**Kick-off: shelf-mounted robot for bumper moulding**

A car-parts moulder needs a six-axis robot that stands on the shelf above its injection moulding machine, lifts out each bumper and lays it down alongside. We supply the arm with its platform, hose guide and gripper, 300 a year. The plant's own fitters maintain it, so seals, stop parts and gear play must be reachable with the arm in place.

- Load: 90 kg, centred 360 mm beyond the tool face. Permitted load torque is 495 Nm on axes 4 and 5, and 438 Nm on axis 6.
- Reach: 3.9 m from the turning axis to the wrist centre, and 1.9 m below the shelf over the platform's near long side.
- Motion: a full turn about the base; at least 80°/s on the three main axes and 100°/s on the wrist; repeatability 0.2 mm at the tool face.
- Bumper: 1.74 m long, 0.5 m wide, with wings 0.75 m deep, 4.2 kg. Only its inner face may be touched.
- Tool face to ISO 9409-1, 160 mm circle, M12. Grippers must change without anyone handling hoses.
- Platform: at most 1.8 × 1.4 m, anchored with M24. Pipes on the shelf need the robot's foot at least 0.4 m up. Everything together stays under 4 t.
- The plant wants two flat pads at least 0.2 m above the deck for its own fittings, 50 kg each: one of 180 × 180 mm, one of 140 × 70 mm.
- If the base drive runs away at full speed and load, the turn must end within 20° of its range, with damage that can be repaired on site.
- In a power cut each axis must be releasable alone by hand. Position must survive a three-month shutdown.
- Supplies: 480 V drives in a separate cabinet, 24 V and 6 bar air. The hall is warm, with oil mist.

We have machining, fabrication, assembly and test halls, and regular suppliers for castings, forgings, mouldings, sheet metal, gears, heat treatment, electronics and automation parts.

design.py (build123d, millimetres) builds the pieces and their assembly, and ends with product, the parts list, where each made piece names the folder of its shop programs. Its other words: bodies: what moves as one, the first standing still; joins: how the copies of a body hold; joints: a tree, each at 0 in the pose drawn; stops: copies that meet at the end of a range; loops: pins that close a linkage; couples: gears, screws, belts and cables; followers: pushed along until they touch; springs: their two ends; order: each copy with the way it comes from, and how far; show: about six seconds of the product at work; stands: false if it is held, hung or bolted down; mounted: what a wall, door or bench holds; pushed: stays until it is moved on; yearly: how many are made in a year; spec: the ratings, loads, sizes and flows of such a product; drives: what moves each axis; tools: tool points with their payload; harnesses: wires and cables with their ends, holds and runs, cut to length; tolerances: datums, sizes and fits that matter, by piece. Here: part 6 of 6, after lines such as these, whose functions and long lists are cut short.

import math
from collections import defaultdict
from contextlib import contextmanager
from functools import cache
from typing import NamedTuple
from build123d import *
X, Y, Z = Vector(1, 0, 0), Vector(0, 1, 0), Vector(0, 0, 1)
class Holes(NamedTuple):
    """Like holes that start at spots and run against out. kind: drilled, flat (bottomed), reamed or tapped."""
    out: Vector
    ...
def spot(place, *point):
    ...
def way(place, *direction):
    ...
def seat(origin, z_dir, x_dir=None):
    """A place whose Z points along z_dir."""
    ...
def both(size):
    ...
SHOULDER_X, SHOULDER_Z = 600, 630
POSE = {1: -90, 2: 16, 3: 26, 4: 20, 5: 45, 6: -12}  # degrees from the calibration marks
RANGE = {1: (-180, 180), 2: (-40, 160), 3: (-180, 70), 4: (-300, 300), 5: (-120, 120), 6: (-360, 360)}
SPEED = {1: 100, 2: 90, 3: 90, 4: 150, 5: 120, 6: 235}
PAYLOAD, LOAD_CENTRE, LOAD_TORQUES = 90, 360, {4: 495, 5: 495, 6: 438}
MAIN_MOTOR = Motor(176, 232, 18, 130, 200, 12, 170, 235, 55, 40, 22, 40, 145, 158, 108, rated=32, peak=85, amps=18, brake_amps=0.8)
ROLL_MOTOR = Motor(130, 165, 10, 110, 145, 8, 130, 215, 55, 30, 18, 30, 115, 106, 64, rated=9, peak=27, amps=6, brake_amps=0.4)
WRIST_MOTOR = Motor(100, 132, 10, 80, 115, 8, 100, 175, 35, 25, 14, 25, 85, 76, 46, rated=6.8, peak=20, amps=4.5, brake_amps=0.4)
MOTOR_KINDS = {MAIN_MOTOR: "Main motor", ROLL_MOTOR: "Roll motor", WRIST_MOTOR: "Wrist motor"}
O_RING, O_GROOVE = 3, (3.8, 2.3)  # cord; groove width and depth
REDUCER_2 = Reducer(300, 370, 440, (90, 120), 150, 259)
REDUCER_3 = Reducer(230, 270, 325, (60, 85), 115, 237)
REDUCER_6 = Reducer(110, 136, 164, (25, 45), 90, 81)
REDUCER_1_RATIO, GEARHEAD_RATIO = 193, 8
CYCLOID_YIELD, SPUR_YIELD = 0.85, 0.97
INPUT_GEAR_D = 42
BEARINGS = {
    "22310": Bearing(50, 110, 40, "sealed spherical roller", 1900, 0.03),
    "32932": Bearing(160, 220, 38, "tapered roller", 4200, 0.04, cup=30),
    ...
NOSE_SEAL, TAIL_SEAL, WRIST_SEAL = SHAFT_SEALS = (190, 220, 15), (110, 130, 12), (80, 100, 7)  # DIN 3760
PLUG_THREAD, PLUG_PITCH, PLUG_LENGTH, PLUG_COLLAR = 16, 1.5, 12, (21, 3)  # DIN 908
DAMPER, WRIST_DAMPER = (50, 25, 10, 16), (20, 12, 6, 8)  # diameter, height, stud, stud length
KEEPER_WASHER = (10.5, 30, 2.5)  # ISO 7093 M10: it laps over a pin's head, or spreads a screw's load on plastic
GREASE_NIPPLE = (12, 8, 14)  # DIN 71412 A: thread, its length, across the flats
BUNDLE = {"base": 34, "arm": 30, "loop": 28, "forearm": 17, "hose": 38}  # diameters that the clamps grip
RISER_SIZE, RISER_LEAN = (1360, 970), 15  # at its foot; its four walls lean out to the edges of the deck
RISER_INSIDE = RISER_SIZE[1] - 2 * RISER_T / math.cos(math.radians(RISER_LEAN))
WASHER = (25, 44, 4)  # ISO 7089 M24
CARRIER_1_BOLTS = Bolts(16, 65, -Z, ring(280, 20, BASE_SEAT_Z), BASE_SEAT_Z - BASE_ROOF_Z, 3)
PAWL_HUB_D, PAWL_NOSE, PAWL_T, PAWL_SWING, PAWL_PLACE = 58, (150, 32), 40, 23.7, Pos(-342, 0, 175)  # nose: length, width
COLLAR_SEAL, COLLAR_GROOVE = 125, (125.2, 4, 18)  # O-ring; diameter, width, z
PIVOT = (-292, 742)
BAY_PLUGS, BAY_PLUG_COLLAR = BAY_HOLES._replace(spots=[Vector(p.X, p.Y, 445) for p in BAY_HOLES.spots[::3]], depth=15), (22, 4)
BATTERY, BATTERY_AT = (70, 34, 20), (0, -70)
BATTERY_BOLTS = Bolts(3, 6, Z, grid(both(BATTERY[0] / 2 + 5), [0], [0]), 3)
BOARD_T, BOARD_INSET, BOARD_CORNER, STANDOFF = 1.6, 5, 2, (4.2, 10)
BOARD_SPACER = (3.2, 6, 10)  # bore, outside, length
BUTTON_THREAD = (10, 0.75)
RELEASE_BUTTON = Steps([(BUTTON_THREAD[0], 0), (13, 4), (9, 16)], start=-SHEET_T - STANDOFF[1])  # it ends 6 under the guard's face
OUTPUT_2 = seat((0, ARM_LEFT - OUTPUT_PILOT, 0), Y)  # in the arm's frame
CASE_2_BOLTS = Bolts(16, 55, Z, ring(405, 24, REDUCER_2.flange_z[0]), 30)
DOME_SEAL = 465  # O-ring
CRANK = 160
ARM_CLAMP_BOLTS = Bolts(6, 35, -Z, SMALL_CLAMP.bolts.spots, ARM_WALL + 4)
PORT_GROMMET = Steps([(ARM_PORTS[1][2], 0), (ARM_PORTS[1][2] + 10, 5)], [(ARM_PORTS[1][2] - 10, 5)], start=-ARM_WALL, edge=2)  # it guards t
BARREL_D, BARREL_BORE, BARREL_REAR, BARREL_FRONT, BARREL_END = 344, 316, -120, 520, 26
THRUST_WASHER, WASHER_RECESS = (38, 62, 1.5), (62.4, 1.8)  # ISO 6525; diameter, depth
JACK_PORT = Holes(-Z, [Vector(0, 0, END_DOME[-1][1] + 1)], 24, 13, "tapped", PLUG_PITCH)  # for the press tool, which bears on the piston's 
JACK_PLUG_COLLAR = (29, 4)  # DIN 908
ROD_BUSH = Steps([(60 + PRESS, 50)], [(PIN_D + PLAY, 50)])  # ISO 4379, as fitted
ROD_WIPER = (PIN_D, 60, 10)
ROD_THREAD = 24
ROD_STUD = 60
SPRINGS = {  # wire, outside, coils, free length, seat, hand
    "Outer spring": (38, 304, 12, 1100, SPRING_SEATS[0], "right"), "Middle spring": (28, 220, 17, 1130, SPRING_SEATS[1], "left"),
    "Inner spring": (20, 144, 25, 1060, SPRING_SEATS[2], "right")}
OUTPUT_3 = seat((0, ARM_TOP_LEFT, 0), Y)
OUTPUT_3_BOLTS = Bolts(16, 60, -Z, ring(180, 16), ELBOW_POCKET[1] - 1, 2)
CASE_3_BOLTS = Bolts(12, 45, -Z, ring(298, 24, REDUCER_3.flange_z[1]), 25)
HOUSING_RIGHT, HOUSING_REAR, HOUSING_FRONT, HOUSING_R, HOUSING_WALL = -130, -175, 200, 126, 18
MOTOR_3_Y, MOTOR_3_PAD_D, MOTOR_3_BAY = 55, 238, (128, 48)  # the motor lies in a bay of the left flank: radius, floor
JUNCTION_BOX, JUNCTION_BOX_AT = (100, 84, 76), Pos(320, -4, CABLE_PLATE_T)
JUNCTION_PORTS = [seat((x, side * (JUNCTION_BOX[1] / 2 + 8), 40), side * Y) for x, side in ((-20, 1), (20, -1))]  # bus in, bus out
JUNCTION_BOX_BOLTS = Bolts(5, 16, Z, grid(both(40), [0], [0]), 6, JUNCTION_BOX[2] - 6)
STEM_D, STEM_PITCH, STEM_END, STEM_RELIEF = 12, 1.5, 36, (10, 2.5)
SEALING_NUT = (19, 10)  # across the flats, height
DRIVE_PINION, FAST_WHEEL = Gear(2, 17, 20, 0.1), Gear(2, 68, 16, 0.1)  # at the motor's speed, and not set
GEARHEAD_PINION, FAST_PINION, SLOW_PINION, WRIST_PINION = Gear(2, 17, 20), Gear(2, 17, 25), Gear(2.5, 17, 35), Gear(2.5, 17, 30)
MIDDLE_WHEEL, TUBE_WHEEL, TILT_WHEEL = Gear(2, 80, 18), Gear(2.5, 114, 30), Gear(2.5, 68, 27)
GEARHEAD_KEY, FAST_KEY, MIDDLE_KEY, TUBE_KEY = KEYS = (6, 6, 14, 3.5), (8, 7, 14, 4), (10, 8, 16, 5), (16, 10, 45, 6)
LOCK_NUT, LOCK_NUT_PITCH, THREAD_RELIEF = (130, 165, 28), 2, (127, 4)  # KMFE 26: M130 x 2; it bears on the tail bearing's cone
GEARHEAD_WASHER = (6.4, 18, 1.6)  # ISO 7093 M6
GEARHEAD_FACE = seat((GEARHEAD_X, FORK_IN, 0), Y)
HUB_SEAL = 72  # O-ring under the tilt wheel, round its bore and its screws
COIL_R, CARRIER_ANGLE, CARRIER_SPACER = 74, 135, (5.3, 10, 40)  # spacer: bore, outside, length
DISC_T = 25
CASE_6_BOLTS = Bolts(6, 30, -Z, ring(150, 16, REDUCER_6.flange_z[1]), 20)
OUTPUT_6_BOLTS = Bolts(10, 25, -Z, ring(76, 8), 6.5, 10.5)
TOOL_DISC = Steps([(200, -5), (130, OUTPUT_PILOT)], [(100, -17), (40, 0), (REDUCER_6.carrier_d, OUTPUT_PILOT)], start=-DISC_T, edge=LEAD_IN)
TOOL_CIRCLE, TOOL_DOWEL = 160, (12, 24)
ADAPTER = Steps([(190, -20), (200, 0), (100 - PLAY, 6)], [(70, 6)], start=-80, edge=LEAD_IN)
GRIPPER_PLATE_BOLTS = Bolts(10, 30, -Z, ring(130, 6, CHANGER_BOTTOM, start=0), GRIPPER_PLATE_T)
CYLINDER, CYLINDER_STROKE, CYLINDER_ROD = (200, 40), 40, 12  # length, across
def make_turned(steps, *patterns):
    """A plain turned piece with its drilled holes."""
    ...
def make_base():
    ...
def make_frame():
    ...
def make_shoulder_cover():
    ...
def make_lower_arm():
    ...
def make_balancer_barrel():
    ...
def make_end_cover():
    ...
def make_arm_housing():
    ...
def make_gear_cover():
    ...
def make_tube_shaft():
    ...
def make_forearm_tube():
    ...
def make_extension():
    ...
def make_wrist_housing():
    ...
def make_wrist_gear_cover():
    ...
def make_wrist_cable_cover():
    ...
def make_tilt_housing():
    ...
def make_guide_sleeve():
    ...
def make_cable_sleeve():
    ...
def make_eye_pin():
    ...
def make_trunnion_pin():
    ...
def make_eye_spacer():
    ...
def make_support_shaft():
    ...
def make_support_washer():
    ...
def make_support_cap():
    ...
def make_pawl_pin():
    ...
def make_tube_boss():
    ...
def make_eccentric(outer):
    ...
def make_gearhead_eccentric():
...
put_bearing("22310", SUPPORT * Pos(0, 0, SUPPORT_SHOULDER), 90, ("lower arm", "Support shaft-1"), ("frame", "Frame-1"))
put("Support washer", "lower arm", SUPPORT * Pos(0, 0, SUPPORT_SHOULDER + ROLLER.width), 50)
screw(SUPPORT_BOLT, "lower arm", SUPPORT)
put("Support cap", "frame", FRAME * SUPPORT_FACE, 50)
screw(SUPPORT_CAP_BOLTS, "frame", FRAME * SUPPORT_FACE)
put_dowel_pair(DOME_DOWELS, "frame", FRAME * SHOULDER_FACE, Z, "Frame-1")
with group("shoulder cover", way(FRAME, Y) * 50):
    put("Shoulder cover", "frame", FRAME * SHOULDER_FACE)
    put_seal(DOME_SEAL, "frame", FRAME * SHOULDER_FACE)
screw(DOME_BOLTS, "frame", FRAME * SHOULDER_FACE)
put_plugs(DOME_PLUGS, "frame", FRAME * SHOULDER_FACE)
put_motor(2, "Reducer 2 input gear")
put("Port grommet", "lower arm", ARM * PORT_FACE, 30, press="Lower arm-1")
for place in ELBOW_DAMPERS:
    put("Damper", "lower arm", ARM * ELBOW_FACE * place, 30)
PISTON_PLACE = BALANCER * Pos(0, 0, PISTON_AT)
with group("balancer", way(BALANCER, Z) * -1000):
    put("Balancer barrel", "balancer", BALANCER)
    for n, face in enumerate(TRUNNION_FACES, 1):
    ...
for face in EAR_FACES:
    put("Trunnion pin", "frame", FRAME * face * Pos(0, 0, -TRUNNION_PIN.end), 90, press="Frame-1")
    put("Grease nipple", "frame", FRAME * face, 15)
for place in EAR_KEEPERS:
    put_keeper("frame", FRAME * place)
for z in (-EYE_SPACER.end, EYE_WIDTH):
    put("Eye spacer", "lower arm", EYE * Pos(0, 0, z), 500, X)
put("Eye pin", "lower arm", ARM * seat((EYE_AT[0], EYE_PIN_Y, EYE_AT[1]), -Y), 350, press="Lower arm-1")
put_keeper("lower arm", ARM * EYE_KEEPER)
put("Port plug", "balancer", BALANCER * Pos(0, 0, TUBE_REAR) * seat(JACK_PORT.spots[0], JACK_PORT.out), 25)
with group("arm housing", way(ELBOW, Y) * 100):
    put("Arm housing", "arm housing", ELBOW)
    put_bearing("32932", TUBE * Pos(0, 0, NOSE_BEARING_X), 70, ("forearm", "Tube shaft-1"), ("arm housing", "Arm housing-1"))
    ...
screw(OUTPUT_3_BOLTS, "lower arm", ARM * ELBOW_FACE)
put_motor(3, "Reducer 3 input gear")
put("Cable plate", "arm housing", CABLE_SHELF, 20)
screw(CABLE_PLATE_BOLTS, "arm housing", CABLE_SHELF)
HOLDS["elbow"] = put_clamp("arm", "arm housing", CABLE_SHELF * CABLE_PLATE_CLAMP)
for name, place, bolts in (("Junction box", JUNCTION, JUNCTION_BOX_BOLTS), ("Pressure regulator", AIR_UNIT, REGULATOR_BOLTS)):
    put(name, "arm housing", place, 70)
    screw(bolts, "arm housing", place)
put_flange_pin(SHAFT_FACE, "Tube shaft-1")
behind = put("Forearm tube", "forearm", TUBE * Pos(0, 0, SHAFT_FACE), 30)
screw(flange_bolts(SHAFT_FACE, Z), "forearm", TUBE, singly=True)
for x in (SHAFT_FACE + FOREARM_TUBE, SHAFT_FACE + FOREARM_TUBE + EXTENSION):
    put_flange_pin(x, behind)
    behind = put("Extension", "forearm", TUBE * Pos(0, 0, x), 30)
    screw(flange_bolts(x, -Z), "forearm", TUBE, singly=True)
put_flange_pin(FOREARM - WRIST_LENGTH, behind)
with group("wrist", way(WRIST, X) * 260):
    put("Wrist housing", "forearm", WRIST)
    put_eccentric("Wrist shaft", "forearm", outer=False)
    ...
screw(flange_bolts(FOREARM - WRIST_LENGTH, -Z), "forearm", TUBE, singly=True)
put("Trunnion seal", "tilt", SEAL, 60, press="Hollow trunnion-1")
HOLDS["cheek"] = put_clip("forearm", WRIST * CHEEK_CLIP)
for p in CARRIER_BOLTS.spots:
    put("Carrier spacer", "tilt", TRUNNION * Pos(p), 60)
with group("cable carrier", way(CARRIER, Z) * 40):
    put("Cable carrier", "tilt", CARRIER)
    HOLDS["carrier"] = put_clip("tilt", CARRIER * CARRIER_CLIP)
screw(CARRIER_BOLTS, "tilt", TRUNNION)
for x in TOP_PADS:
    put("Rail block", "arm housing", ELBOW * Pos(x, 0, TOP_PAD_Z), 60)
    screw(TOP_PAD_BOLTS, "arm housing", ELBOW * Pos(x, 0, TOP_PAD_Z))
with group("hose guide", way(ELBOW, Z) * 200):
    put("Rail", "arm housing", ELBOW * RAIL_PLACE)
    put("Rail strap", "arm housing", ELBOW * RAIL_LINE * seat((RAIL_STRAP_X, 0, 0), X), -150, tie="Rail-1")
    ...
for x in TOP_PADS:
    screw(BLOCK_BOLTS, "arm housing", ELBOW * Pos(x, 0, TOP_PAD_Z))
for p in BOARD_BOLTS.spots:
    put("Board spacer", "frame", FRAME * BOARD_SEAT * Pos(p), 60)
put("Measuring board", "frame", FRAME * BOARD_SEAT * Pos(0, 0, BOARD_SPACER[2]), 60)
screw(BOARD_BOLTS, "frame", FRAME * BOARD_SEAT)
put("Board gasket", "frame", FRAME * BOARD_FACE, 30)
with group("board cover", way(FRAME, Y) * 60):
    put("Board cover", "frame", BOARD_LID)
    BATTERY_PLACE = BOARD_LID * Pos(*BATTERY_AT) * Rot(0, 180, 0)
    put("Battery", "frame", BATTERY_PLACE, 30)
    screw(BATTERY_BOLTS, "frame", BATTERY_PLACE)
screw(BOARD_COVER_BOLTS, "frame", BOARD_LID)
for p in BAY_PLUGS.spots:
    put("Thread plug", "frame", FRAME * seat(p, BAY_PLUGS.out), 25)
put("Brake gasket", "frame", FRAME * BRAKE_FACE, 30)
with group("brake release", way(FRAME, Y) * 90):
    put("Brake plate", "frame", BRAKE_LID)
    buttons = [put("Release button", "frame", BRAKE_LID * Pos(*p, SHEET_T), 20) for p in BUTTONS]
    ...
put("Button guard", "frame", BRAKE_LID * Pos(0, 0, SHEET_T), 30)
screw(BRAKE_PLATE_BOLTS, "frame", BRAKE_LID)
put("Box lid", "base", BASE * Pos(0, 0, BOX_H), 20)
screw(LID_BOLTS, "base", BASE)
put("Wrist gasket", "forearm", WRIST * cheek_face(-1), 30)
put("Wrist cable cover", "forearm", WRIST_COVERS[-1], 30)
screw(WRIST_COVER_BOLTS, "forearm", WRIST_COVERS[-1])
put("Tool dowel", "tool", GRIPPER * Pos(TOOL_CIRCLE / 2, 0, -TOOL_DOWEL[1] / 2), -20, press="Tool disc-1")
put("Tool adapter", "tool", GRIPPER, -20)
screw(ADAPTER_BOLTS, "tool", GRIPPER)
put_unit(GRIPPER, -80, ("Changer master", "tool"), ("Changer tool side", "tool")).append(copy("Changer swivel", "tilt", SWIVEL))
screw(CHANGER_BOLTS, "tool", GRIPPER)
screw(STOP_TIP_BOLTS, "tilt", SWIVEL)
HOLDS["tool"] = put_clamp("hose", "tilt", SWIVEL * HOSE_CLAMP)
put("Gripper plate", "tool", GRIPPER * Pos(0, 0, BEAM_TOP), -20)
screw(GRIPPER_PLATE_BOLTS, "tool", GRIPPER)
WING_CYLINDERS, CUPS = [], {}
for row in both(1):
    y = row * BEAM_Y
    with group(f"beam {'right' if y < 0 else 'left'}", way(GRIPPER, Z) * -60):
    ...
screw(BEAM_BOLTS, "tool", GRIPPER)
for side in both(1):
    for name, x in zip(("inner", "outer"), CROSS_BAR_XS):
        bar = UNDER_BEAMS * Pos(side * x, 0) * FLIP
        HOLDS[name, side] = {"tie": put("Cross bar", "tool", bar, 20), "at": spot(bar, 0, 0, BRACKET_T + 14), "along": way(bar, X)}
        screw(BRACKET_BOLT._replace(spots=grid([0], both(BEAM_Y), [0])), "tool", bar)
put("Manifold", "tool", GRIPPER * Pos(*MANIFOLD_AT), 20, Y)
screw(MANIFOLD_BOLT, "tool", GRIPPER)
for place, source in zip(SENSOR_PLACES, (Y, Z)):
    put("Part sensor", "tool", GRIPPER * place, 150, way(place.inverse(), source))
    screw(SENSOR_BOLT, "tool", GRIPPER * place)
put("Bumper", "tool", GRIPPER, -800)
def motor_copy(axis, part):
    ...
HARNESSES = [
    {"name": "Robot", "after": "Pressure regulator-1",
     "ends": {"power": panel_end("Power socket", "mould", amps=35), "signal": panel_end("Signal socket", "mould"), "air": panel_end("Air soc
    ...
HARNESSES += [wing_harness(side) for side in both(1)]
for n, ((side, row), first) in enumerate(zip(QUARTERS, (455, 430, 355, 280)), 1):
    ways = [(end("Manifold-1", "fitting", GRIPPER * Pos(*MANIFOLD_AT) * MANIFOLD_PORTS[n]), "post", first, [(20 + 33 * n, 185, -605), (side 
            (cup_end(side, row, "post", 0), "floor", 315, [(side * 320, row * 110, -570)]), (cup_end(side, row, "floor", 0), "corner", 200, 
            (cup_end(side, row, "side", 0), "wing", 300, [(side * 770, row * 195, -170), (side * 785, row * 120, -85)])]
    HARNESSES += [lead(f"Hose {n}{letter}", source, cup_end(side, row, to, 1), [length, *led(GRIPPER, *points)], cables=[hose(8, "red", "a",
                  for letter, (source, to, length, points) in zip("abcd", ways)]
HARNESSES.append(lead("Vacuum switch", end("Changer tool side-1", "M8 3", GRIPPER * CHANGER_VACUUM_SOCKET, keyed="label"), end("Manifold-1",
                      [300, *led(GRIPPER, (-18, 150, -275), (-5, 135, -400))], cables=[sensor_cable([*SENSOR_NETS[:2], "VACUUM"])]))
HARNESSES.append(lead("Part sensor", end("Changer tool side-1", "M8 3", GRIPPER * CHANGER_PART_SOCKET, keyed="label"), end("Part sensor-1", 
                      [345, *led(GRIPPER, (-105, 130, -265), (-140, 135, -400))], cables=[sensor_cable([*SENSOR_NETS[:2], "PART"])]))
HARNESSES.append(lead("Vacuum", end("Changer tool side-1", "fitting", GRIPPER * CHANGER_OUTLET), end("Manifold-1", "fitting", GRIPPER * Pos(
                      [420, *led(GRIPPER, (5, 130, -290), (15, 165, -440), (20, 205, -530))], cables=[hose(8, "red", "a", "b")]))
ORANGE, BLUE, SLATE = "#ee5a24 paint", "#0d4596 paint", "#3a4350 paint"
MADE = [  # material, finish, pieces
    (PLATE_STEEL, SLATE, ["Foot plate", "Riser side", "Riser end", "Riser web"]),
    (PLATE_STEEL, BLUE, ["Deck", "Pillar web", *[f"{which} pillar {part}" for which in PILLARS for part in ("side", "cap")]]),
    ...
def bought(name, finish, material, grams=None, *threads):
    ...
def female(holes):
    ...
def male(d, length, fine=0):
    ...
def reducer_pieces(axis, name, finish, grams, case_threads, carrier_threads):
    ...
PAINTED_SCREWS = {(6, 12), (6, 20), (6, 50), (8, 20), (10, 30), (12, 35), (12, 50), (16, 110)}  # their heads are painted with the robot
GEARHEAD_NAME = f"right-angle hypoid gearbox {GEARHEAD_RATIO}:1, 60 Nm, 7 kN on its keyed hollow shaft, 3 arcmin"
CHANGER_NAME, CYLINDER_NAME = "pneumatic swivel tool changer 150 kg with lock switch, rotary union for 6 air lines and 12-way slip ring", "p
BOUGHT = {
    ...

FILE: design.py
    **reducer_pieces(1, f"hollow cycloidal reducer {REDUCER_1_RATIO}:1, 7000 Nm, with moment bearing", ORANGE, (165000, 105000, 500), [MOTOR_1_THREADS, *GEAR_RING_PLUGS], [CARRIER_1_BOLTS.tapped]),
    **reducer_pieces(2, f"cycloidal reducer {REDUCER_2.ratio}:1, 7000 Nm", "blackened steel", (38000, 72000, 700), [], []),
    **reducer_pieces(3, f"cycloidal reducer {REDUCER_3.ratio}:1, 5400 Nm", "blackened steel", (18000, 39000, 1400), [], [OUTPUT_3_BOLTS.tapped]),
    **reducer_pieces(6, f"cycloidal reducer {REDUCER_6.ratio}:1, 450 Nm, with motor flange", "steel", (3600, 4200, 100), [MOTOR_6_THREADS], [OUTPUT_6_BOLTS.tapped]),
    "Gearhead case": bought(GEARHEAD_NAME, "aluminium", "aluminium", 2400, *map(female, GEARHEAD_THREADS)),
    "Gearhead shaft": bought(GEARHEAD_NAME, "steel", "steel", 1400),
    "Gearhead input gear": bought(GEARHEAD_NAME, "steel", "steel", 100),
    **{f"Bearing {number} {part}": bought(f"{b.kind} bearing {number}, {b.bore} x {b.outside} x {b.width}", "steel", "bearing steel 100Cr6", b.grams / 2)
       for number, b in BEARINGS.items() for part in ("inner", "outer")},

    **{f"Screw M{size}x{length}": {"bought": f"ISO4762 M{size}x{length}", "finish": ORANGE if (size, length) in PAINTED_SCREWS else "blackened steel"} for size, length in sorted(SCREWS)},
    **{f"Bolt M24x{length}": {"bought": f"ISO4017 M24x{length}"} for length in (65, 100)},
    **{f"O-ring {bore}": {"bought": f"ORING {bore}x{O_RING}", "material": "rubber NBR"} for bore in (*[motor.seal_d for motor in MOTOR_KINDS], *CASE_SEALS.values(), DOME_SEAL, HUB_SEAL, COLLAR_SEAL)},
    "Washer M24": {"bought": "ISO7089 M24"},
    "Keeper washer": bought("large washer ISO 7093, 10.5 x 30 x 2.5", ORANGE, "steel"),
    "Dowel": {"bought": "ISO2338 8x20"},  # dowels are m6 in reamed holes, and drawn at their nominal size
    "Tool dowel": {"bought": "ISO2338 12x24"},
    "Spring pin": bought("slotted spring pin ISO 8752, 8 x 20, heavy duty", "blackened steel", "spring steel"),  # 8.5 across when free, and drawn as it sits
    "Diamond pin": bought("diamond locating pin, shank 8 p6, head 8 d6, 20 long, hardened and ground", "steel", "steel"),
    "Guide ring": bought("guide ring ISO 10766, bronze-filled PTFE, 15 x 2.5, one half", "brown plastic", "PTFE", 55),
    "Standoff": {"bought": "STANDOFF M3x10"},
    "Board spacer": bought("spacer sleeve 3.2 x 6 x 10", "nickel", "brass"),
    "Carrier spacer": bought("spacer sleeve 5.3 x 10 x 40", "zinc steel", "steel"),
    "Rod bush": bought("self-lubricating bush ISO 4379, bronze with graphite plugs, 50 x 60 x 50", "bronze", "bronze", 330),
    "Thrust washer": bought("thrust washer ISO 6525, PTFE on steel, 38 x 62 x 1.5", "bronze", "steel"),
    "Grease nipple": bought("grease nipple DIN 71412 A M12", "zinc steel", "steel", 12, male(*GREASE_NIPPLE[:2])),
    "Port plug": bought("screw plug DIN 908 M24 x 1.5", ORANGE, "steel", 55, male(JACK_PORT.d, PLUG_LENGTH, PLUG_PITCH)),
    "Thread plug": bought("protective screw plug M12", "black plastic", "PA6", 3, male(BAY_PLUGS.d, PLUG_LENGTH)),
    "Rail strap": bought("hook-and-loop strap, 40 wide", "black plastic", "PA6", 10),
    "Release button": bought("sealed push button M10 x 0.75, IP67, 3 A at 28 V DC, with solder pins", "black plastic", "PA6", 6, male(BUTTON_THREAD[0], 8, BUTTON_THREAD[1])),
    "Cable entry": bought("split cable entry seal 152 x 20, five ways", "black rubber", "rubber NBR"),
    "Wall grommet": bought("split cable grommet 20 mm", "black rubber", "rubber NBR"),
    "Trunnion seal": bought("split sealing insert 46 mm for two cables", "black rubber", "rubber NBR"),
    "Cable clip": bought("rubber-lined P-clip DIN 3016, 12 mm", "zinc steel", "steel", 8),
    "Angle bracket": bought("die-cast angle bracket 40 x 40 for slot 8, with tongues", "aluminium", "aluminium", 35),
    "Slot nut": bought("T-slot nut M8 for slot 8", "zinc steel", "steel", 8, female(SLOT_NUT_THREAD)),
    "Stem clamp": bought("slit swivel clamp for gripper stems of 20 mm", "aluminium", "aluminium"),
    "Blanking plug": bought("push-in blanking plug 4 mm", "black plastic", "POM", 1),
    "Rod stud": bought("stud M24 x 60, 10.9", "blackened steel", "steel", 200, male(ROD_THREAD, ROD_STUD)),
    **{f"Key {width}": bought(f"parallel key DIN 6885 A {width} x {height} x {length}", "steel", "steel C45") for width, height, length, _ in KEYS},
    "Gearhead washer": bought("large washer ISO 7093, 6.4 x 18 x 1.6, 300 HV", "zinc steel", "steel"),
    "Sealing nut": bought("sealing lock nut M12 x 1.5 with polyamide ring", ORANGE, "steel", 15, female(Holes(-Z, [Vector()], STEM_D, SEALING_NUT[1], fine=STEM_PITCH))),
    "Lock nut": bought("lock nut KMFE 26, M130 x 2, with its locking screw", "steel", "steel", 1550, female(Holes(-Z, [Vector()], LOCK_NUT[0], LOCK_NUT[2], fine=LOCK_NUT_PITCH))),
    **{f"Shaft seal {d}": bought(f"radial shaft seal DIN 3760 {d} x {outside} x {width}", "black rubber", "rubber NBR") for d, outside, width in SHAFT_SEALS},
    "Rod wiper": bought("rod wiper seal 50 x 60 x 10", "black rubber", "rubber NBR"),
    "Oil plug": bought("oil plug DIN 908 M16 x 1.5 with bonded seal", "blackened steel", "steel", 25, male(PLUG_THREAD, PLUG_LENGTH, PLUG_PITCH)),
    "Damper": bought("rubber buffer 50 x 25 with stud M10", "black rubber", "rubber NR", 90, male(*DAMPER[2:])),
    "Wrist damper": bought("rubber buffer 20 x 12 with stud M6", "black rubber", "rubber NR", 10, male(*WRIST_DAMPER[2:])),
    **{f"Clamp {d}": bought(f"split cable clamp DIN 3015, lined to {d} mm", "black plastic", "PP", 60) for d in BUNDLE.values()},
    "Arm clamp": bought(f"split cable clamp DIN 3015, lined to {BUNDLE['arm']} mm, with tapped plate", "black plastic", "steel", 110, female(ARM_CLAMP_BOLTS.tapped)),
    "Grommet": bought("split cable grommet 40 mm", "black rubber", "rubber NBR"),
    "Port grommet": bought("split strain-relief grommet 70 mm", "black rubber", "rubber NBR"),
    "Power socket": bought("heavy-duty panel socket, 24 poles and earth, 500 V 35 A", "grey paint", "aluminium", 260),
    "Signal socket": bought("panel socket M23, 17 poles", "nickel", "zinc", 70),
    "Air socket": bought("flanged bulkhead air coupling, 10 mm", "nickel", "brass", 90),
    "Battery": bought("lithium battery pack 7.2 V 2.6 Ah with lead", "black plastic", "ABS", 60),
    "Junction box": bought("junction box 100 x 84 x 76 with M12 sockets, IP67", "#c9c6b8 paint", "aluminium", 400),
    "Pressure regulator": bought("pressure regulator with gauge and two outlets, 10 mm, 0.5 to 8 bar", "grey paint", "aluminium", 350),
    "Conduit guide": bought("split sliding guide with trumpet mouths for corrugated conduit NW 29", "black plastic", "PA6"),
    "Valve island": bought("valve island, 8 valves, 24 V 8 W, with vacuum ejectors", "#d8d2bd plastic", "aluminium", 2600),
    "Input module": bought("fieldbus input module, 8 x M12, 24 V", "#26301c plastic", "PA6", 300),
    "Changer master": bought(CHANGER_NAME, "dark grey paint", "aluminium", 4400),
    "Changer swivel": bought(CHANGER_NAME, "dark grey paint", "aluminium", 3600, *map(female, SWIVEL_THREADS)),
    "Changer tool side": bought(CHANGER_NAME, "dark grey paint", "aluminium", 3000, female(GRIPPER_PLATE_BOLTS.tapped)),
    "Cylinder barrel": bought(CYLINDER_NAME, "aluminium", "aluminium", 550, female(CYLINDER_BOLTS.tapped._replace(depth=10.5))),
    "Cylinder rod": bought(CYLINDER_NAME, "chrome", "steel", 300, female(CUP_THREAD)),
    "Suction cup": bought("bellows suction cup 60 with stem M8 and a flow valve that shuts when the cup is uncovered", "#2a56a8 rubber", "rubber NBR", 90, male(8, 12)),
    "Manifold": bought("vacuum manifold, 9 ports, with vacuum switch", "#d8324a paint", "aluminium", 500, female(MANIFOLD_THREAD)),
    "Part sensor": bought("photoelectric sensor with background suppression, 20 to 200 mm on black, 24 V PNP, M8 plug", "#1f8a94 paint", "zinc", 90, female(SENSOR_BOLT.tapped)),
    "Bumper": bought("car bumper moulding", "black plastic", "PP", 4200) | {"prop": True},
}


def hinge(name, on, moves, place, **more):
    return {"name": name, "type": "hinge", "on": on, "moves": moves, "at": place.position, "axis": way(place, Z), **more}


LINKS = ["base", "frame", "lower arm", "arm housing", "forearm", "tilt", "tool"]
AXES = {1: FRAME * Pos(0, 0, 280), 2: ARM * OUTPUT_2, 3: ELBOW * OUTPUT_3, 4: TUBE, 5: CHAMBER, 6: DISC * FLIP}
PIVOT_SPAN = math.dist(PIVOT, (SHOULDER_X, SHOULDER_Z))
JOINTS = [
    # The controller ends each range
    *[hinge(f"axis {n}", LINKS[n - 1], LINKS[n], place, range=[end - POSE[n] for end in RANGE[n]]) for n, place in AXES.items()],
    *[hinge(f"motor {n}", body, f"rotor {n}", place) for n, (_, body, place) in MOTORS.items()],
    *[hinge(name.lower(), "forearm" if name == "Wrist shaft" else "arm housing", name.lower(), place) for name, place in SHAFT_PLACES.items()],
    hinge("gearhead shaft", "forearm", "gearhead shaft", WRIST * GEARHEAD_FACE),
    hinge("stop pawl", "base", "stop pawl", BASE * PAWL_PLACE * Pos(0, 0, PAWL_T / 2), range=list(both(PAWL_SWING))),
    hinge("balancer swing", "frame", "balancer", BALANCER * seat((0, 0, 0), Y), range=[-16, 16]),  # the eye leads it through less than this, and it has no stops
    {"name": "balancer stroke", "type": "slide", "on": "balancer", "moves": "piston", "at": GLAND.position, "axis": way(BALANCER, Z),
     "range": [PIVOT_SPAN - CRANK - EYE_REACH - 1, PIVOT_SPAN + CRANK - EYE_REACH]},
    *[{"name": f"wing {n}", "type": "slide", "on": "tool", "moves": f"wing {n}", "at": place.position, "axis": way(place, Z), "range": [-CYLINDER_STROKE, 0]}
      for n, place in enumerate(WING_CYLINDERS, 1)],
]
SPUR_STAGES = [  # the joint that follows, its driver, pinion, wheel, their copies
    ("slow shaft", "axis 4", SLOW_PINION, TUBE_WHEEL, "Slow shaft-1", "Tube wheel-1"),
    ("fast shaft", "slow shaft", FAST_PINION, MIDDLE_WHEEL, "Fast shaft-1", "Middle wheel-1"),
    ("motor 4", "fast shaft", DRIVE_PINION, FAST_WHEEL, "Drive pinion-1", "Fast wheel-1"),
    ("wrist shaft", "axis 5", WRIST_PINION, TILT_WHEEL, "Wrist shaft-1", "Tilt wheel-1"),
    ("gearhead shaft", "wrist shaft", GEARHEAD_PINION, MIDDLE_WHEEL, "Gearhead pinion-1", "Middle wheel-2"),
]
CYCLOID_RATIOS = {1: REDUCER_1_RATIO, 2: REDUCER_2.ratio, 3: REDUCER_3.ratio, 6: REDUCER_6.ratio}
COUPLES = [
    *[{"follows": f"motor {n}", "drive": f"axis {n}", "ratio": ratio if n in (1, 2) else -ratio, "between": [f"Reducer {n} input gear-1", f"Reducer {n} carrier-1"], "unit": True}
      for n, ratio in CYCLOID_RATIOS.items()],
    *[{"follows": follows, "drive": drive, "ratio": -wheel.teeth / pinion.teeth, "between": copies} for follows, drive, pinion, wheel, *copies in SPUR_STAGES],
    {"follows": "motor 5", "drive": "gearhead shaft", "ratio": GEARHEAD_RATIO, "between": ["Gearhead input gear-1", "Gearhead shaft-1"], "unit": True},
]
GAINS = {n: ratio * CYCLOID_YIELD for n, ratio in CYCLOID_RATIOS.items()} | {
    4: math.prod(SPUR_YIELD * stage[3].teeth / stage[2].teeth for stage in SPUR_STAGES[:3]),
    5: math.prod(SPUR_YIELD * stage[3].teeth / stage[2].teeth for stage in SPUR_STAGES[3:]) * GEARHEAD_RATIO * 0.9}
GEARING_LIMITS = {1: (7000, 17500), 2: (7000, 17500), 3: (5400, 13500), 4: (900, 1900), 5: (600, 1500), 6: (450, 1100)}  # rated and peak N m
DRIVES = [
    *[{"joint": f"axis {n}", "by": [motor_copy(n, part) for part in ("stator", "rotor")], "speed": SPEED[n], "brake": True,
       "rated": min(int(motor.rated * GAINS[n]), GEARING_LIMITS[n][0]), "peak": min(int(motor.peak * GAINS[n]), GEARING_LIMITS[n][1])} for n, (motor, _, _) in MOTORS.items()],
    *[{"joint": f"wing {n}", "by": [f"Cylinder barrel-{n}", f"Cylinder rod-{n}"], "rated": 70, "peak": 84, "speed": 200} for n in range(1, 5)],
]
TOOL_POSITION = 0.03  # of the tool flange's dowel hole and register, so that both go in at once


def dowelled(hole, z, d):
    """The close places of one half of the tool flange: its dowel hole, and its register of diameter d at the height z."""
    mouth = hole.spots[0]
    return {"datums": [mouth - X * 2 * hole.d, (d / 2, 0, z)],
            "features": [{"at": mouth - hole.out * hole.depth / 2, "d": hole.d, "position": TOOL_POSITION}, {"at": (0, 0, z), "d": d, "position": TOOL_POSITION}]}


TOLERANCES = {"Tool disc": dowelled(TOOL_HOLES[1], ADAPTER.end / 2 - DISC_T, TOOL_DISC.inside[0][0]), "Tool adapter": dowelled(ADAPTER_DOWEL, ADAPTER.end / 2, ADAPTER.outside[-1][0])}
ROBOT_GRAMS, TOOLING_GRAMS, PLATFORM_GRAMS = 2_275_000, 65_000, 1_090_000  # tooling and platform are estimates

if __name__ == "__main__":
    assembly = Compound(children=[
        PLACES["Foot plate"][0] * make_foot_plate(),  # Foot plate-1
        *[place * make_riser_web() for place in PLACES["Riser web"]],  # Riser web
        *[place * make_riser_wall(RISER_SIZE[0]) for place in PLACES["Riser side"]],  # Riser side
        *[place * make_riser_wall(RISER_INSIDE) for place in PLACES["Riser end"]],  # Riser end
        PLACES["Deck"][0] * make_deck(),  # Deck-1
        *[place * make_pillar_web() for place in PLACES["Pillar web"]],  # Pillar web
        *[place * make_pillar_side("Front") for place in PLACES["Front pillar side"]],  # Front pillar side
        PLACES["Front pillar cap"][0] * make_pillar_cap("Front"),  # Front pillar cap-1
        *[place * make_pillar_side("Rear") for place in PLACES["Rear pillar side"]],  # Rear pillar side
        PLACES["Rear pillar cap"][0] * make_pillar_cap("Rear"),  # Rear pillar cap-1
        *[place * make_guide_sleeve() for place in PLACES["Guide sleeve"]],  # Guide sleeve
        PLACES["Glide disc"][0] * make_glide_disc(),  # Glide disc-1
        PLACES["Frame"][0] * make_frame(),  # Frame-1
        PLACES["Reducer 1 case"][0] * make_reducer_1_case(),  # Reducer 1 case-1
        PLACES["Reducer 1 carrier"][0] * make_reducer_1_carrier(),  # Reducer 1 carrier-1
        *[place * make_lip_seal(*TAIL_SEAL) for place in PLACES["Shaft seal 110"]],  # Shaft seal 110
        PLACES["Base"][0] * make_base(),  # Base-1
        PLACES["Stop pawl"][0] * make_stop_pawl(),  # Stop pawl-1
        PLACES["Pawl pin"][0] * make_pawl_pin(),  # Pawl pin-1
        *[place * make_crush_block() for place in PLACES["Crush block"]],  # Crush block
        PLACES["Cable entry"][0] * make_cable_entry(),  # Cable entry-1
        *[place * make_wall_grommet() for place in PLACES["Wall grommet"]],  # Wall grommet
        *[place * make_ring(*WASHER) for place in PLACES["Washer M24"]],  # Washer M24
        *[place * make_bolt(100) for place in PLACES["Bolt M24x100"]],  # Bolt M24x100
        *[place * make_plug(PLUG_THREAD, PLUG_COLLAR) for place in PLACES["Oil plug"]],  # Oil plug
        PLACES["Cable sleeve"][0] * make_cable_sleeve(),  # Cable sleeve-1
        PLACES["O-ring 125"][0] * make_o_ring(COLLAR_SEAL),  # O-ring 125-1
        *[place * make_motor_rotor(MAIN_MOTOR) for place in PLACES["Main motor rotor"]],  # Main motor rotor
        *[place * make_motor_housing(MAIN_MOTOR) for place in PLACES["Main motor housing"]],  # Main motor housing
        *[place * make_motor_cap(MAIN_MOTOR) for place in PLACES["Main motor cap"]],  # Main motor cap
        *[place * make_motor_stator(MAIN_MOTOR) for place in PLACES["Main motor stator"]],  # Main motor stator
        *[place * make_motor_brake(MAIN_MOTOR) for place in PLACES["Main motor brake"]],  # Main motor brake
        *[place * make_resolver(MAIN_MOTOR) for place in PLACES["Main motor resolver"]],  # Main motor resolver
        *[place * make_o_ring(145) for place in PLACES["O-ring 145"]],  # O-ring 145
        PLACES["Reducer 1 input gear"][0] * make_input_gear(MAIN_MOTOR, 60, INPUT_GEAR_D),  # Reducer 1 input gear-1
        *[place * make_clamp("base") for place in PLACES["Clamp 34"]],  # Clamp 34
        *[place * make_clamp("arm") for place in PLACES["Clamp 30"]],  # Clamp 30
        PLACES["Clamp 28"][0] * make_clamp("loop"),  # Clamp 28-1
        *[place * make_damper(*DAMPER) for place in PLACES["Damper"]],  # Damper
        PLACES["Connector plate"][0] * make_connector_plate(),  # Connector plate-1
        PLACES["Power socket"][0] * make_panel_socket("Power socket"),  # Power socket-1
        PLACES["Signal socket"][0] * make_panel_socket("Signal socket"),  # Signal socket-1
        PLACES["Air socket"][0] * make_panel_socket("Air socket"),  # Air socket-1
        PLACES["Reducer 2 case"][0] * make_reducer_case(REDUCER_2, CASE_2_BOLTS),  # Reducer 2 case-1
        PLACES["Reducer 2 carrier"][0] * make_reducer_carrier(REDUCER_2),  # Reducer 2 carrier-1
        PLACES["O-ring 375"][0] * make_o_ring(375),  # O-ring 375-1
        *[place * make_o_ring(274) for place in PLACES["O-ring 274"]],  # O-ring 274
        PLACES["Lower arm"][0] * make_lower_arm(),  # Lower arm-1
        PLACES["Arm clamp"][0] * make_clamp("arm", ARM_CLAMP_BOLTS.tapped),  # Arm clamp-1
        PLACES["Support shaft"][0] * make_support_shaft(),  # Support shaft-1
        *[place * make_bearing_ring("22310", outer=False) for place in PLACES["Bearing 22310 inner"]],  # Bearing 22310 inner
        *[place * make_bearing_ring("22310", outer=True) for place in PLACES["Bearing 22310 outer"]],  # Bearing 22310 outer
        PLACES["Support washer"][0] * make_support_washer(),  # Support washer-1
        PLACES["Support cap"][0] * make_support_cap(),  # Support cap-1
        PLACES["Shoulder cover"][0] * make_shoulder_cover(),  # Shoulder cover-1
        PLACES["O-ring 465"][0] * make_o_ring(465),  # O-ring 465-1
        PLACES["Reducer 2 input gear"][0] * make_input_gear(MAIN_MOTOR, 97, INPUT_GEAR_D),  # Reducer 2 input gear-1
        PLACES["Balancer barrel"][0] * make_balancer_barrel(),  # Balancer barrel-1
        *[place * make_ring(*THRUST_WASHER) for place in PLACES["Thrust washer"]],  # Thrust washer
        *[place * make_bearing_ring("NA4910", outer=False) for place in PLACES["Bearing NA4910 inner"]],  # Bearing NA4910 inner
        *[place * make_bearing_ring("NA4910", outer=True) for place in PLACES["Bearing NA4910 outer"]],  # Bearing NA4910 outer
        PLACES["Outer spring"][0] * make_spring("Outer spring"),  # Outer spring-1
        PLACES["Middle spring"][0] * make_spring("Middle spring"),  # Middle spring-1
        PLACES["Inner spring"][0] * make_spring("Inner spring"),  # Inner spring-1
        PLACES["Piston rod"][0] * make_piston_rod(),  # Piston rod-1
        PLACES["Piston"][0] * make_piston(),  # Piston-1
        PLACES["Spring guide"][0] * make_spring_guide(),  # Spring guide-1
        *[place * make_guide_ring() for place in PLACES["Guide ring"]],  # Guide ring
        PLACES["Bolt M24x65"][0] * make_bolt(65),  # Bolt M24x65-1
        PLACES["Balancer tube"][0] * make_balancer_tube(),  # Balancer tube-1
        PLACES["Tube front flange"][0] * make_tube_front_flange(),  # Tube front flange-1
        PLACES["Tube rear flange"][0] * make_tube_rear_flange(),  # Tube rear flange-1
        PLACES["End cover"][0] * make_end_cover(),  # End cover-1
        PLACES["Port plug"][0] * make_plug(JACK_PORT.d, JACK_PLUG_COLLAR),  # Port plug-1
        *[place * make_plug(BAY_PLUGS.d, BAY_PLUG_COLLAR) for place in PLACES["Thread plug"]],  # Thread plug
        PLACES["Tube boss"][0] * make_tube_boss(),  # Tube boss-1
        PLACES["Rod gland"][0] * make_rod_gland(),  # Rod gland-1
        PLACES["Rod bush"][0] * make_turned(ROD_BUSH),  # Rod bush-1
        PLACES["Rod wiper"][0] * make_lip_seal(*ROD_WIPER),  # Rod wiper-1
        PLACES["Rod stud"][0] * make_stud(),  # Rod stud-1
        PLACES["Rod eye"][0] * make_rod_eye(),  # Rod eye-1
        *[place * make_trunnion_pin() for place in PLACES["Trunnion pin"]],  # Trunnion pin
        *[place * make_grease_nipple() for place in PLACES["Grease nipple"]],  # Grease nipple
        *[place * make_ring(*KEEPER_WASHER) for place in PLACES["Keeper washer"]],  # Keeper washer

        *[place * make_eye_spacer() for place in PLACES["Eye spacer"]],  # Eye spacer
        PLACES["Eye pin"][0] * make_eye_pin(),  # Eye pin-1
        PLACES["Arm housing"][0] * make_arm_housing(),  # Arm housing-1
        PLACES["Bearing 32932 inner"][0] * make_bearing_ring("32932", outer=False),  # Bearing 32932 inner-1
        PLACES["Bearing 32932 outer"][0] * make_bearing_ring("32932", outer=True),  # Bearing 32932 outer-1
        PLACES["Shaft seal 190"][0] * make_lip_seal(*NOSE_SEAL),  # Shaft seal 190-1
        PLACES["Tube shaft"][0] * make_tube_shaft(),  # Tube shaft-1
        PLACES["Bearing 32926 inner"][0] * make_bearing_ring("32926", outer=False),  # Bearing 32926 inner-1
        PLACES["Bearing 32926 outer"][0] * make_bearing_ring("32926", outer=True),  # Bearing 32926 outer-1
        *[place * make_dowel() for place in PLACES["Dowel"]],  # Dowel
        PLACES["O-ring 115"][0] * make_o_ring(ROLL_MOTOR.seal_d),  # O-ring 115-1
        *[place * make_spring_pin() for place in PLACES["Spring pin"]],  # Spring pin
        *[place * make_diamond_pin() for place in PLACES["Diamond pin"]],  # Diamond pin
        PLACES["Roll motor rotor"][0] * make_motor_rotor(ROLL_MOTOR),  # Roll motor rotor-1
        PLACES["Roll motor housing"][0] * make_motor_housing(ROLL_MOTOR),  # Roll motor housing-1
        PLACES["Roll motor cap"][0] * make_motor_cap(ROLL_MOTOR),  # Roll motor cap-1
        PLACES["Roll motor stator"][0] * make_motor_stator(ROLL_MOTOR),  # Roll motor stator-1
        PLACES["Roll motor brake"][0] * make_motor_brake(ROLL_MOTOR),  # Roll motor brake-1
        PLACES["Roll motor resolver"][0] * make_resolver(ROLL_MOTOR),  # Roll motor resolver-1
        *[place * make_eccentric(outer=False) for place in PLACES["Inner eccentric"]],  # Inner eccentric
        *[place * make_eccentric(outer=True) for place in PLACES["Outer eccentric"]],  # Outer eccentric
        *[place * make_setting_rod("Slow shaft") for place in PLACES["Long setting rod"]],  # Long setting rod
        PLACES["Short setting rod"][0] * make_setting_rod("Wrist shaft"),  # Short setting rod-1
        *[place * make_sealing_nut() for place in PLACES["Sealing nut"]],  # Sealing nut
        *[place * make_key(TUBE_KEY) for place in PLACES["Key 16"]],  # Key 16
        PLACES["Fast shaft"][0] * make_pinion_shaft("Fast shaft"),  # Fast shaft-1
        PLACES["Key 6"][0] * make_key(GEARHEAD_KEY),  # Key 6-1
        PLACES["Key 8"][0] * make_key(FAST_KEY),  # Key 8-1
        *[place * make_key(MIDDLE_KEY) for place in PLACES["Key 10"]],  # Key 10
        PLACES["Fast wheel"][0] * make_wheel("Fast wheel"),  # Fast wheel-1
        *[place * make_bearing_ring("NJ204", outer=False) for place in PLACES["Bearing NJ204 inner"]],  # Bearing NJ204 inner
        *[place * make_bearing_ring("NJ204", outer=True) for place in PLACES["Bearing NJ204 outer"]],  # Bearing NJ204 outer
        PLACES["Slow shaft"][0] * make_pinion_shaft("Slow shaft"),  # Slow shaft-1
        *[place * make_wheel("Middle wheel") for place in PLACES["Middle wheel"]],  # Middle wheel
        PLACES["Tube wheel"][0] * make_wheel("Tube wheel"),  # Tube wheel-1
        PLACES["Lock nut"][0] * make_lock_nut(),  # Lock nut-1
        PLACES["Gear case gasket"][0] * make_gear_case_gasket(),  # Gear case gasket-1
        PLACES["Gear cover"][0] * make_gear_cover(),  # Gear cover-1
        PLACES["Cable cup"][0] * make_cable_cup(),  # Cable cup-1
        PLACES["Grommet"][0] * make_grommet(),  # Grommet-1
        *[place * make_motor_rotor(WRIST_MOTOR) for place in PLACES["Wrist motor rotor"]],  # Wrist motor rotor
        *[place * make_motor_housing(WRIST_MOTOR) for place in PLACES["Wrist motor housing"]],  # Wrist motor housing
        *[place * make_motor_cap(WRIST_MOTOR) for place in PLACES["Wrist motor cap"]],  # Wrist motor cap
        *[place * make_motor_stator(WRIST_MOTOR) for place in PLACES["Wrist motor stator"]],  # Wrist motor stator
        *[place * make_motor_brake(WRIST_MOTOR) for place in PLACES["Wrist motor brake"]],  # Wrist motor brake
        *[place * make_resolver(WRIST_MOTOR) for place in PLACES["Wrist motor resolver"]],  # Wrist motor resolver
        *[place * make_o_ring(85) for place in PLACES["O-ring 85"]],  # O-ring 85
        PLACES["Drive pinion"][0] * make_drive_pinion(),  # Drive pinion-1
        PLACES["Reducer 3 case"][0] * make_reducer_case(REDUCER_3, CASE_3_BOLTS),  # Reducer 3 case-1
        PLACES["Reducer 3 carrier"][0] * make_reducer_carrier(REDUCER_3),  # Reducer 3 carrier-1
        PLACES["Stop finger"][0] * make_stop_finger(),  # Stop finger-1
        PLACES["Reducer 3 input gear"][0] * make_input_gear(MAIN_MOTOR, MOTOR_3_Y - HOUSING_RIGHT + 2, INPUT_GEAR_D),  # Reducer 3 input gear-1
        PLACES["Cable plate"][0] * make_cable_plate(),  # Cable plate-1
        PLACES["Pressure regulator"][0] * make_regulator(),  # Pressure regulator-1
        PLACES["Junction box"][0] * make_unit(JUNCTION_BOX, JUNCTION_BOX_BOLTS, JUNCTION_PORTS),  # Junction box-1
        PLACES["Forearm tube"][0] * make_forearm_tube(),  # Forearm tube-1
        *[place * make_extension() for place in PLACES["Extension"]],  # Extension
        PLACES["Wrist housing"][0] * make_wrist_housing(),  # Wrist housing-1
        PLACES["Gearhead case"][0] * make_gearhead_case(),  # Gearhead case-1
        PLACES["Gearhead shaft"][0] * make_gearhead_shaft(),  # Gearhead shaft-1
        PLACES["Gearhead eccentric"][0] * make_gearhead_eccentric(),  # Gearhead eccentric-1
        *[place * make_ring(*GEARHEAD_WASHER) for place in PLACES["Gearhead washer"]],  # Gearhead washer
        PLACES["Gearhead pinion"][0] * make_gearhead_pinion(),  # Gearhead pinion-1
        PLACES["Gearhead input gear"][0] * make_input_gear(WRIST_MOTOR, 40, 21),  # Gearhead input gear-1
        PLACES["Cable stay"][0] * make_cable_stay(),  # Cable stay-1
        PLACES["Clamp 17"][0] * make_clamp("forearm"),  # Clamp 17-1
        *[place * make_damper(*WRIST_DAMPER) for place in PLACES["Wrist damper"]],  # Wrist damper
        PLACES["Tilt housing"][0] * make_tilt_housing(),  # Tilt housing-1
        PLACES["O-ring 72"][0] * make_o_ring(HUB_SEAL),  # O-ring 72-1
        PLACES["Reducer 6 case"][0] * make_reducer_case(REDUCER_6, CASE_6_BOLTS),  # Reducer 6 case-1
        PLACES["Reducer 6 carrier"][0] * make_reducer_carrier(REDUCER_6),  # Reducer 6 carrier-1
        PLACES["Wrist motor socket housing"][0] * make_motor_housing(WRIST_MOTOR, side_sockets=True),  # Wrist motor socket housing-1
        PLACES["Wrist motor plain cap"][0] * make_motor_cap(WRIST_MOTOR, sockets=False),  # Wrist motor plain cap-1
        PLACES["Reducer 6 input gear"][0] * make_input_gear(WRIST_MOTOR, 41, 20),  # Reducer 6 input gear-1
        PLACES["Tool disc"][0] * make_tool_disc(),  # Tool disc-1
        *[place * make_lip_seal(*WRIST_SEAL) for place in PLACES["Shaft seal 80"]],  # Shaft seal 80
        *[place * make_bearing_ring("32916", outer=False) for place in PLACES["Bearing 32916 inner"]],  # Bearing 32916 inner
        *[place * make_bearing_ring("32916", outer=True) for place in PLACES["Bearing 32916 outer"]],  # Bearing 32916 outer
        PLACES["Preload ring"][0] * make_preload_ring(),  # Preload ring-1
        PLACES["Wrist shaft"][0] * make_pinion_shaft("Wrist shaft"),  # Wrist shaft-1
        PLACES["Tilt wheel"][0] * make_tilt_wheel(),  # Tilt wheel-1
        PLACES["Hollow trunnion"][0] * make_hollow_trunnion(),  # Hollow trunnion-1
        PLACES["Trunnion seal"][0] * make_trunnion_seal(),  # Trunnion seal-1
        *[place * make_ring(*CARRIER_SPACER) for place in PLACES["Carrier spacer"]],  # Carrier spacer
        PLACES["Cable carrier"][0] * make_cable_carrier(),  # Cable carrier-1
        *[place * make_p_clip() for place in PLACES["Cable clip"]],  # Cable clip
        *[place * make_wrist_gasket() for place in PLACES["Wrist gasket"]],  # Wrist gasket
        PLACES["Wrist gear cover"][0] * make_wrist_gear_cover(),  # Wrist gear cover-1
        *[place * make_rail_block() for place in PLACES["Rail block"]],  # Rail block
        PLACES["Rail"][0] * make_profile("Rail"),  # Rail-1
        PLACES["Rail strap"][0] * make_rail_strap(),  # Rail strap-1
        PLACES["Valve plate"][0] * make_valve_plate(),  # Valve plate-1
        PLACES["Clamp plate"][0] * make_clamp_plate(),  # Clamp plate-1
        PLACES["Guide plate"][0] * make_guide_plate(),  # Guide plate-1
        PLACES["Conduit guide"][0] * make_conduit_guide(),  # Conduit guide-1
        PLACES["Port grommet"][0] * make_turned(PORT_GROMMET),  # Port grommet-1
        *[place * make_clamp("hose") for place in PLACES["Clamp 38"]],  # Clamp 38
        PLACES["Valve island"][0] * make_valve_island(),  # Valve island-1
        PLACES["Input module"][0] * make_io_module(),  # Input module-1
        PLACES["Board cover"][0] * make_board_cover(),  # Board cover-1
        PLACES["Board gasket"][0] * make_board_gasket(),  # Board gasket-1
        *[place * make_ring(*BOARD_SPACER) for place in PLACES["Board spacer"]],  # Board spacer
        *[place * make_ring(3, *STANDOFF) for place in PLACES["Standoff"]],  # Standoff
        PLACES["Measuring board"][0] * make_measuring_board(),  # Measuring board-1
        PLACES["Battery"][0] * make_unit(BATTERY, BATTERY_BOLTS),  # Battery-1
        PLACES["Brake plate"][0] * make_brake_plate(),  # Brake plate-1
        PLACES["Brake gasket"][0] * make_brake_gasket(),  # Brake gasket-1
        *[place * make_turned(RELEASE_BUTTON) for place in PLACES["Release button"]],  # Release button
        PLACES["Brake board"][0] * make_brake_board(),  # Brake board-1
        PLACES["Button guard"][0] * make_button_guard(),  # Button guard-1
        PLACES["Box lid"][0] * make_box_lid(),  # Box lid-1
        PLACES["Wrist cable cover"][0] * make_wrist_cable_cover(),  # Wrist cable cover-1
        PLACES["Tool dowel"][0] * make_dowel(TOOL_DOWEL),  # Tool dowel-1
        PLACES["Tool adapter"][0] * make_tool_adapter(),  # Tool adapter-1
        PLACES["Rotation stop"][0] * make_rotation_stop(),  # Rotation stop-1
        PLACES["Changer swivel"][0] * make_changer_swivel(),  # Changer swivel-1
        PLACES["Changer master"][0] * make_changer(master=True),  # Changer master-1
        PLACES["Changer tool side"][0] * make_changer(master=False),  # Changer tool side-1
        PLACES["Gripper plate"][0] * make_gripper_plate(),  # Gripper plate-1
        *[place * make_profile("Beam") for place in PLACES["Beam"]],  # Beam
        *[place * make_profile("Post") for place in PLACES["Post"]],  # Post
        *[place * make_suction_cup() for place in PLACES["Suction cup"]],  # Suction cup
        *[place * make_profile("Wing arm") for place in PLACES["Wing arm"]],  # Wing arm
        *[place * make_bracket() for place in PLACES["Angle bracket"]],  # Angle bracket
        *[place * make_slot_nut() for place in PLACES["Slot nut"]],  # Slot nut
        *[place * make_turned(BLANKING_PLUG) for place in PLACES["Blanking plug"]],  # Blanking plug
        *[place * make_cylinder_barrel() for place in PLACES["Cylinder barrel"]],  # Cylinder barrel
        *[place * make_cylinder_rod() for place in PLACES["Cylinder rod"]],  # Cylinder rod
        PLACES["Manifold"][0] * make_manifold(),  # Manifold-1
        *[place * make_part_sensor() for place in PLACES["Part sensor"]],  # Part sensor
        *[place * make_gusset() for place in PLACES["Gusset"]],  # Gusset
        *[place * make_cross_bar() for place in PLACES["Cross bar"]],  # Cross bar
        *[place * make_stem_clamp() for place in PLACES["Stem clamp"]],  # Stem clamp
        *[place * make_stem("Short stem") for place in PLACES["Short stem"]],  # Short stem
        *[place * make_stem("Long stem") for place in PLACES["Long stem"]],  # Long stem
        PLACES["Bumper"][0] * make_bumper(),  # Bumper-1
        *[place * make_screw(3, 6) for place in PLACES["Screw M3x6"]],  # Screw M3x6
        *[place * make_screw(3, 16) for place in PLACES["Screw M3x16"]],  # Screw M3x16
        *[place * make_screw(4, 8) for place in PLACES["Screw M4x8"]],  # Screw M4x8
        *[place * make_screw(5, 12) for place in PLACES["Screw M5x12"]],  # Screw M5x12
        *[place * make_screw(5, 16) for place in PLACES["Screw M5x16"]],  # Screw M5x16
        *[place * make_screw(5, 50) for place in PLACES["Screw M5x50"]],  # Screw M5x50
        *[place * make_screw(6, 12) for place in PLACES["Screw M6x12"]],  # Screw M6x12
        *[place * make_screw(6, 16) for place in PLACES["Screw M6x16"]],  # Screw M6x16
        *[place * make_screw(6, 20) for place in PLACES["Screw M6x20"]],  # Screw M6x20
        *[place * make_screw(6, 30) for place in PLACES["Screw M6x30"]],  # Screw M6x30
        *[place * make_screw(6, 35) for place in PLACES["Screw M6x35"]],  # Screw M6x35
        *[place * make_screw(6, 50) for place in PLACES["Screw M6x50"]],  # Screw M6x50
        *[place * make_screw(6, 65) for place in PLACES["Screw M6x65"]],  # Screw M6x65
        *[place * make_screw(8, 12) for place in PLACES["Screw M8x12"]],  # Screw M8x12
        *[place * make_screw(8, 16) for place in PLACES["Screw M8x16"]],  # Screw M8x16
        *[place * make_screw(8, 20) for place in PLACES["Screw M8x20"]],  # Screw M8x20
        *[place * make_screw(8, 25) for place in PLACES["Screw M8x25"]],  # Screw M8x25
        *[place * make_screw(8, 35) for place in PLACES["Screw M8x35"]],  # Screw M8x35
        *[place * make_screw(8, 40) for place in PLACES["Screw M8x40"]],  # Screw M8x40
        *[place * make_screw(8, 45) for place in PLACES["Screw M8x45"]],  # Screw M8x45
        *[place * make_screw(8, 50) for place in PLACES["Screw M8x50"]],  # Screw M8x50
        *[place * make_screw(10, 16) for place in PLACES["Screw M10x16"]],  # Screw M10x16
        *[place * make_screw(10, 25) for place in PLACES["Screw M10x25"]],  # Screw M10x25
        *[place * make_screw(10, 30) for place in PLACES["Screw M10x30"]],  # Screw M10x30
        *[place * make_screw(10, 100) for place in PLACES["Screw M10x100"]],  # Screw M10x100
        *[place * make_screw(12, 35) for place in PLACES["Screw M12x35"]],  # Screw M12x35
        *[place * make_screw(12, 45) for place in PLACES["Screw M12x45"]],  # Screw M12x45
        *[place * make_screw(12, 50) for place in PLACES["Screw M12x50"]],  # Screw M12x50
        *[place * make_screw(12, 80) for place in PLACES["Screw M12x80"]],  # Screw M12x80
        PLACES["Screw M16x35"][0] * make_screw(16, 35),  # Screw M16x35-1
        *[place * make_screw(16, 55) for place in PLACES["Screw M16x55"]],  # Screw M16x55
        *[place * make_screw(16, 60) for place in PLACES["Screw M16x60"]],  # Screw M16x60
        *[place * make_screw(16, 65) for place in PLACES["Screw M16x65"]],  # Screw M16x65
        *[place * make_screw(16, 110) for place in PLACES["Screw M16x110"]],  # Screw M16x110
        *[place * make_screw(16, 180) for place in PLACES["Screw M16x180"]],  # Screw M16x180
    ])

product = {
    "name": "Shelf-mounted six-axis robot, 3.9 m, 90 kg",
    "yearly": 300,
    "pieces": {name: {"folder": name.lower().replace(" ", "_"), "material": material, "finish": finish} for material, finish, names in MADE for name in names} | BOUGHT,
    "bodies": BODIES,
    "joins": JOINS,
    "joints": JOINTS,
    "stops": [{"joint": "stop pawl", "at": at, "between": ["Stop pawl-1", f"Crush block-{n}"]} for n, at in enumerate(both(PAWL_SWING), 1)],
    "followers": [{"joint": "stop pawl", "between": ["Stop pawl-1", "Reducer 1 case-1"], "pushed": True}],
    "loops": [{"between": ["piston", "lower arm"], "at": EYE_POINT, "axis": way(FRAME, Y)}],
    "couples": COUPLES,
    "springs": [{"copy": f"{name}-1", "from": ["balancer", spot(BALANCER, 0, 0, BARREL_FRONT - BARREL_END)], "to": ["piston", spot(PISTON_PLACE, 0, 0, spring[4])]}
                for name, spring in SPRINGS.items()],
    "drives": DRIVES,
    "tools": [{"on": "Tool disc-1", "at": GRIPPER.position, "payload_kg": PAYLOAD}],
    "harnesses": HARNESSES,
    "order": ORDER,
    "tolerances": TOLERANCES,
    "stands": False,
    "mounted": ["Foot plate-1"],
    "spec": {"grams": ROBOT_GRAMS + TOOLING_GRAMS + PLATFORM_GRAMS, "mates": [["Tool disc-1", "PCD 160"]],
             "loads": [{"on": "Tool disc-1", "newtons": round(9.81 * PAYLOAD), "way": -Z, "at": spot(GRIPPER, 0, 0, -LOAD_CENTRE)},
                       *[{"joint": f"axis {n}", "newton_metres": torque} for n, torque in LOAD_TORQUES.items()]]},
    "show": [
        {"move": {"axis 2": -12, "axis 3": -26, "axis 4": -20, "axis 5": 40}, "seconds": 1},
        {"move": {"axis 1": 90, "axis 2": 20, "axis 3": -45, "axis 5": -20, "axis 6": 90}, "seconds": 1.5},
        {"move": {"axis 1": 185, "axis 4": 50, "axis 5": 10, "axis 6": 20}, "seconds": 1.5},
        {"move": {"axis 2": 38, "axis 3": -52, "axis 4": -20, "axis 5": 17, "axis 6": 100}, "seconds": 1},
        {"move": {f"axis {n}": 0 for n in AXES}, "seconds": 2.8},
    ],
}
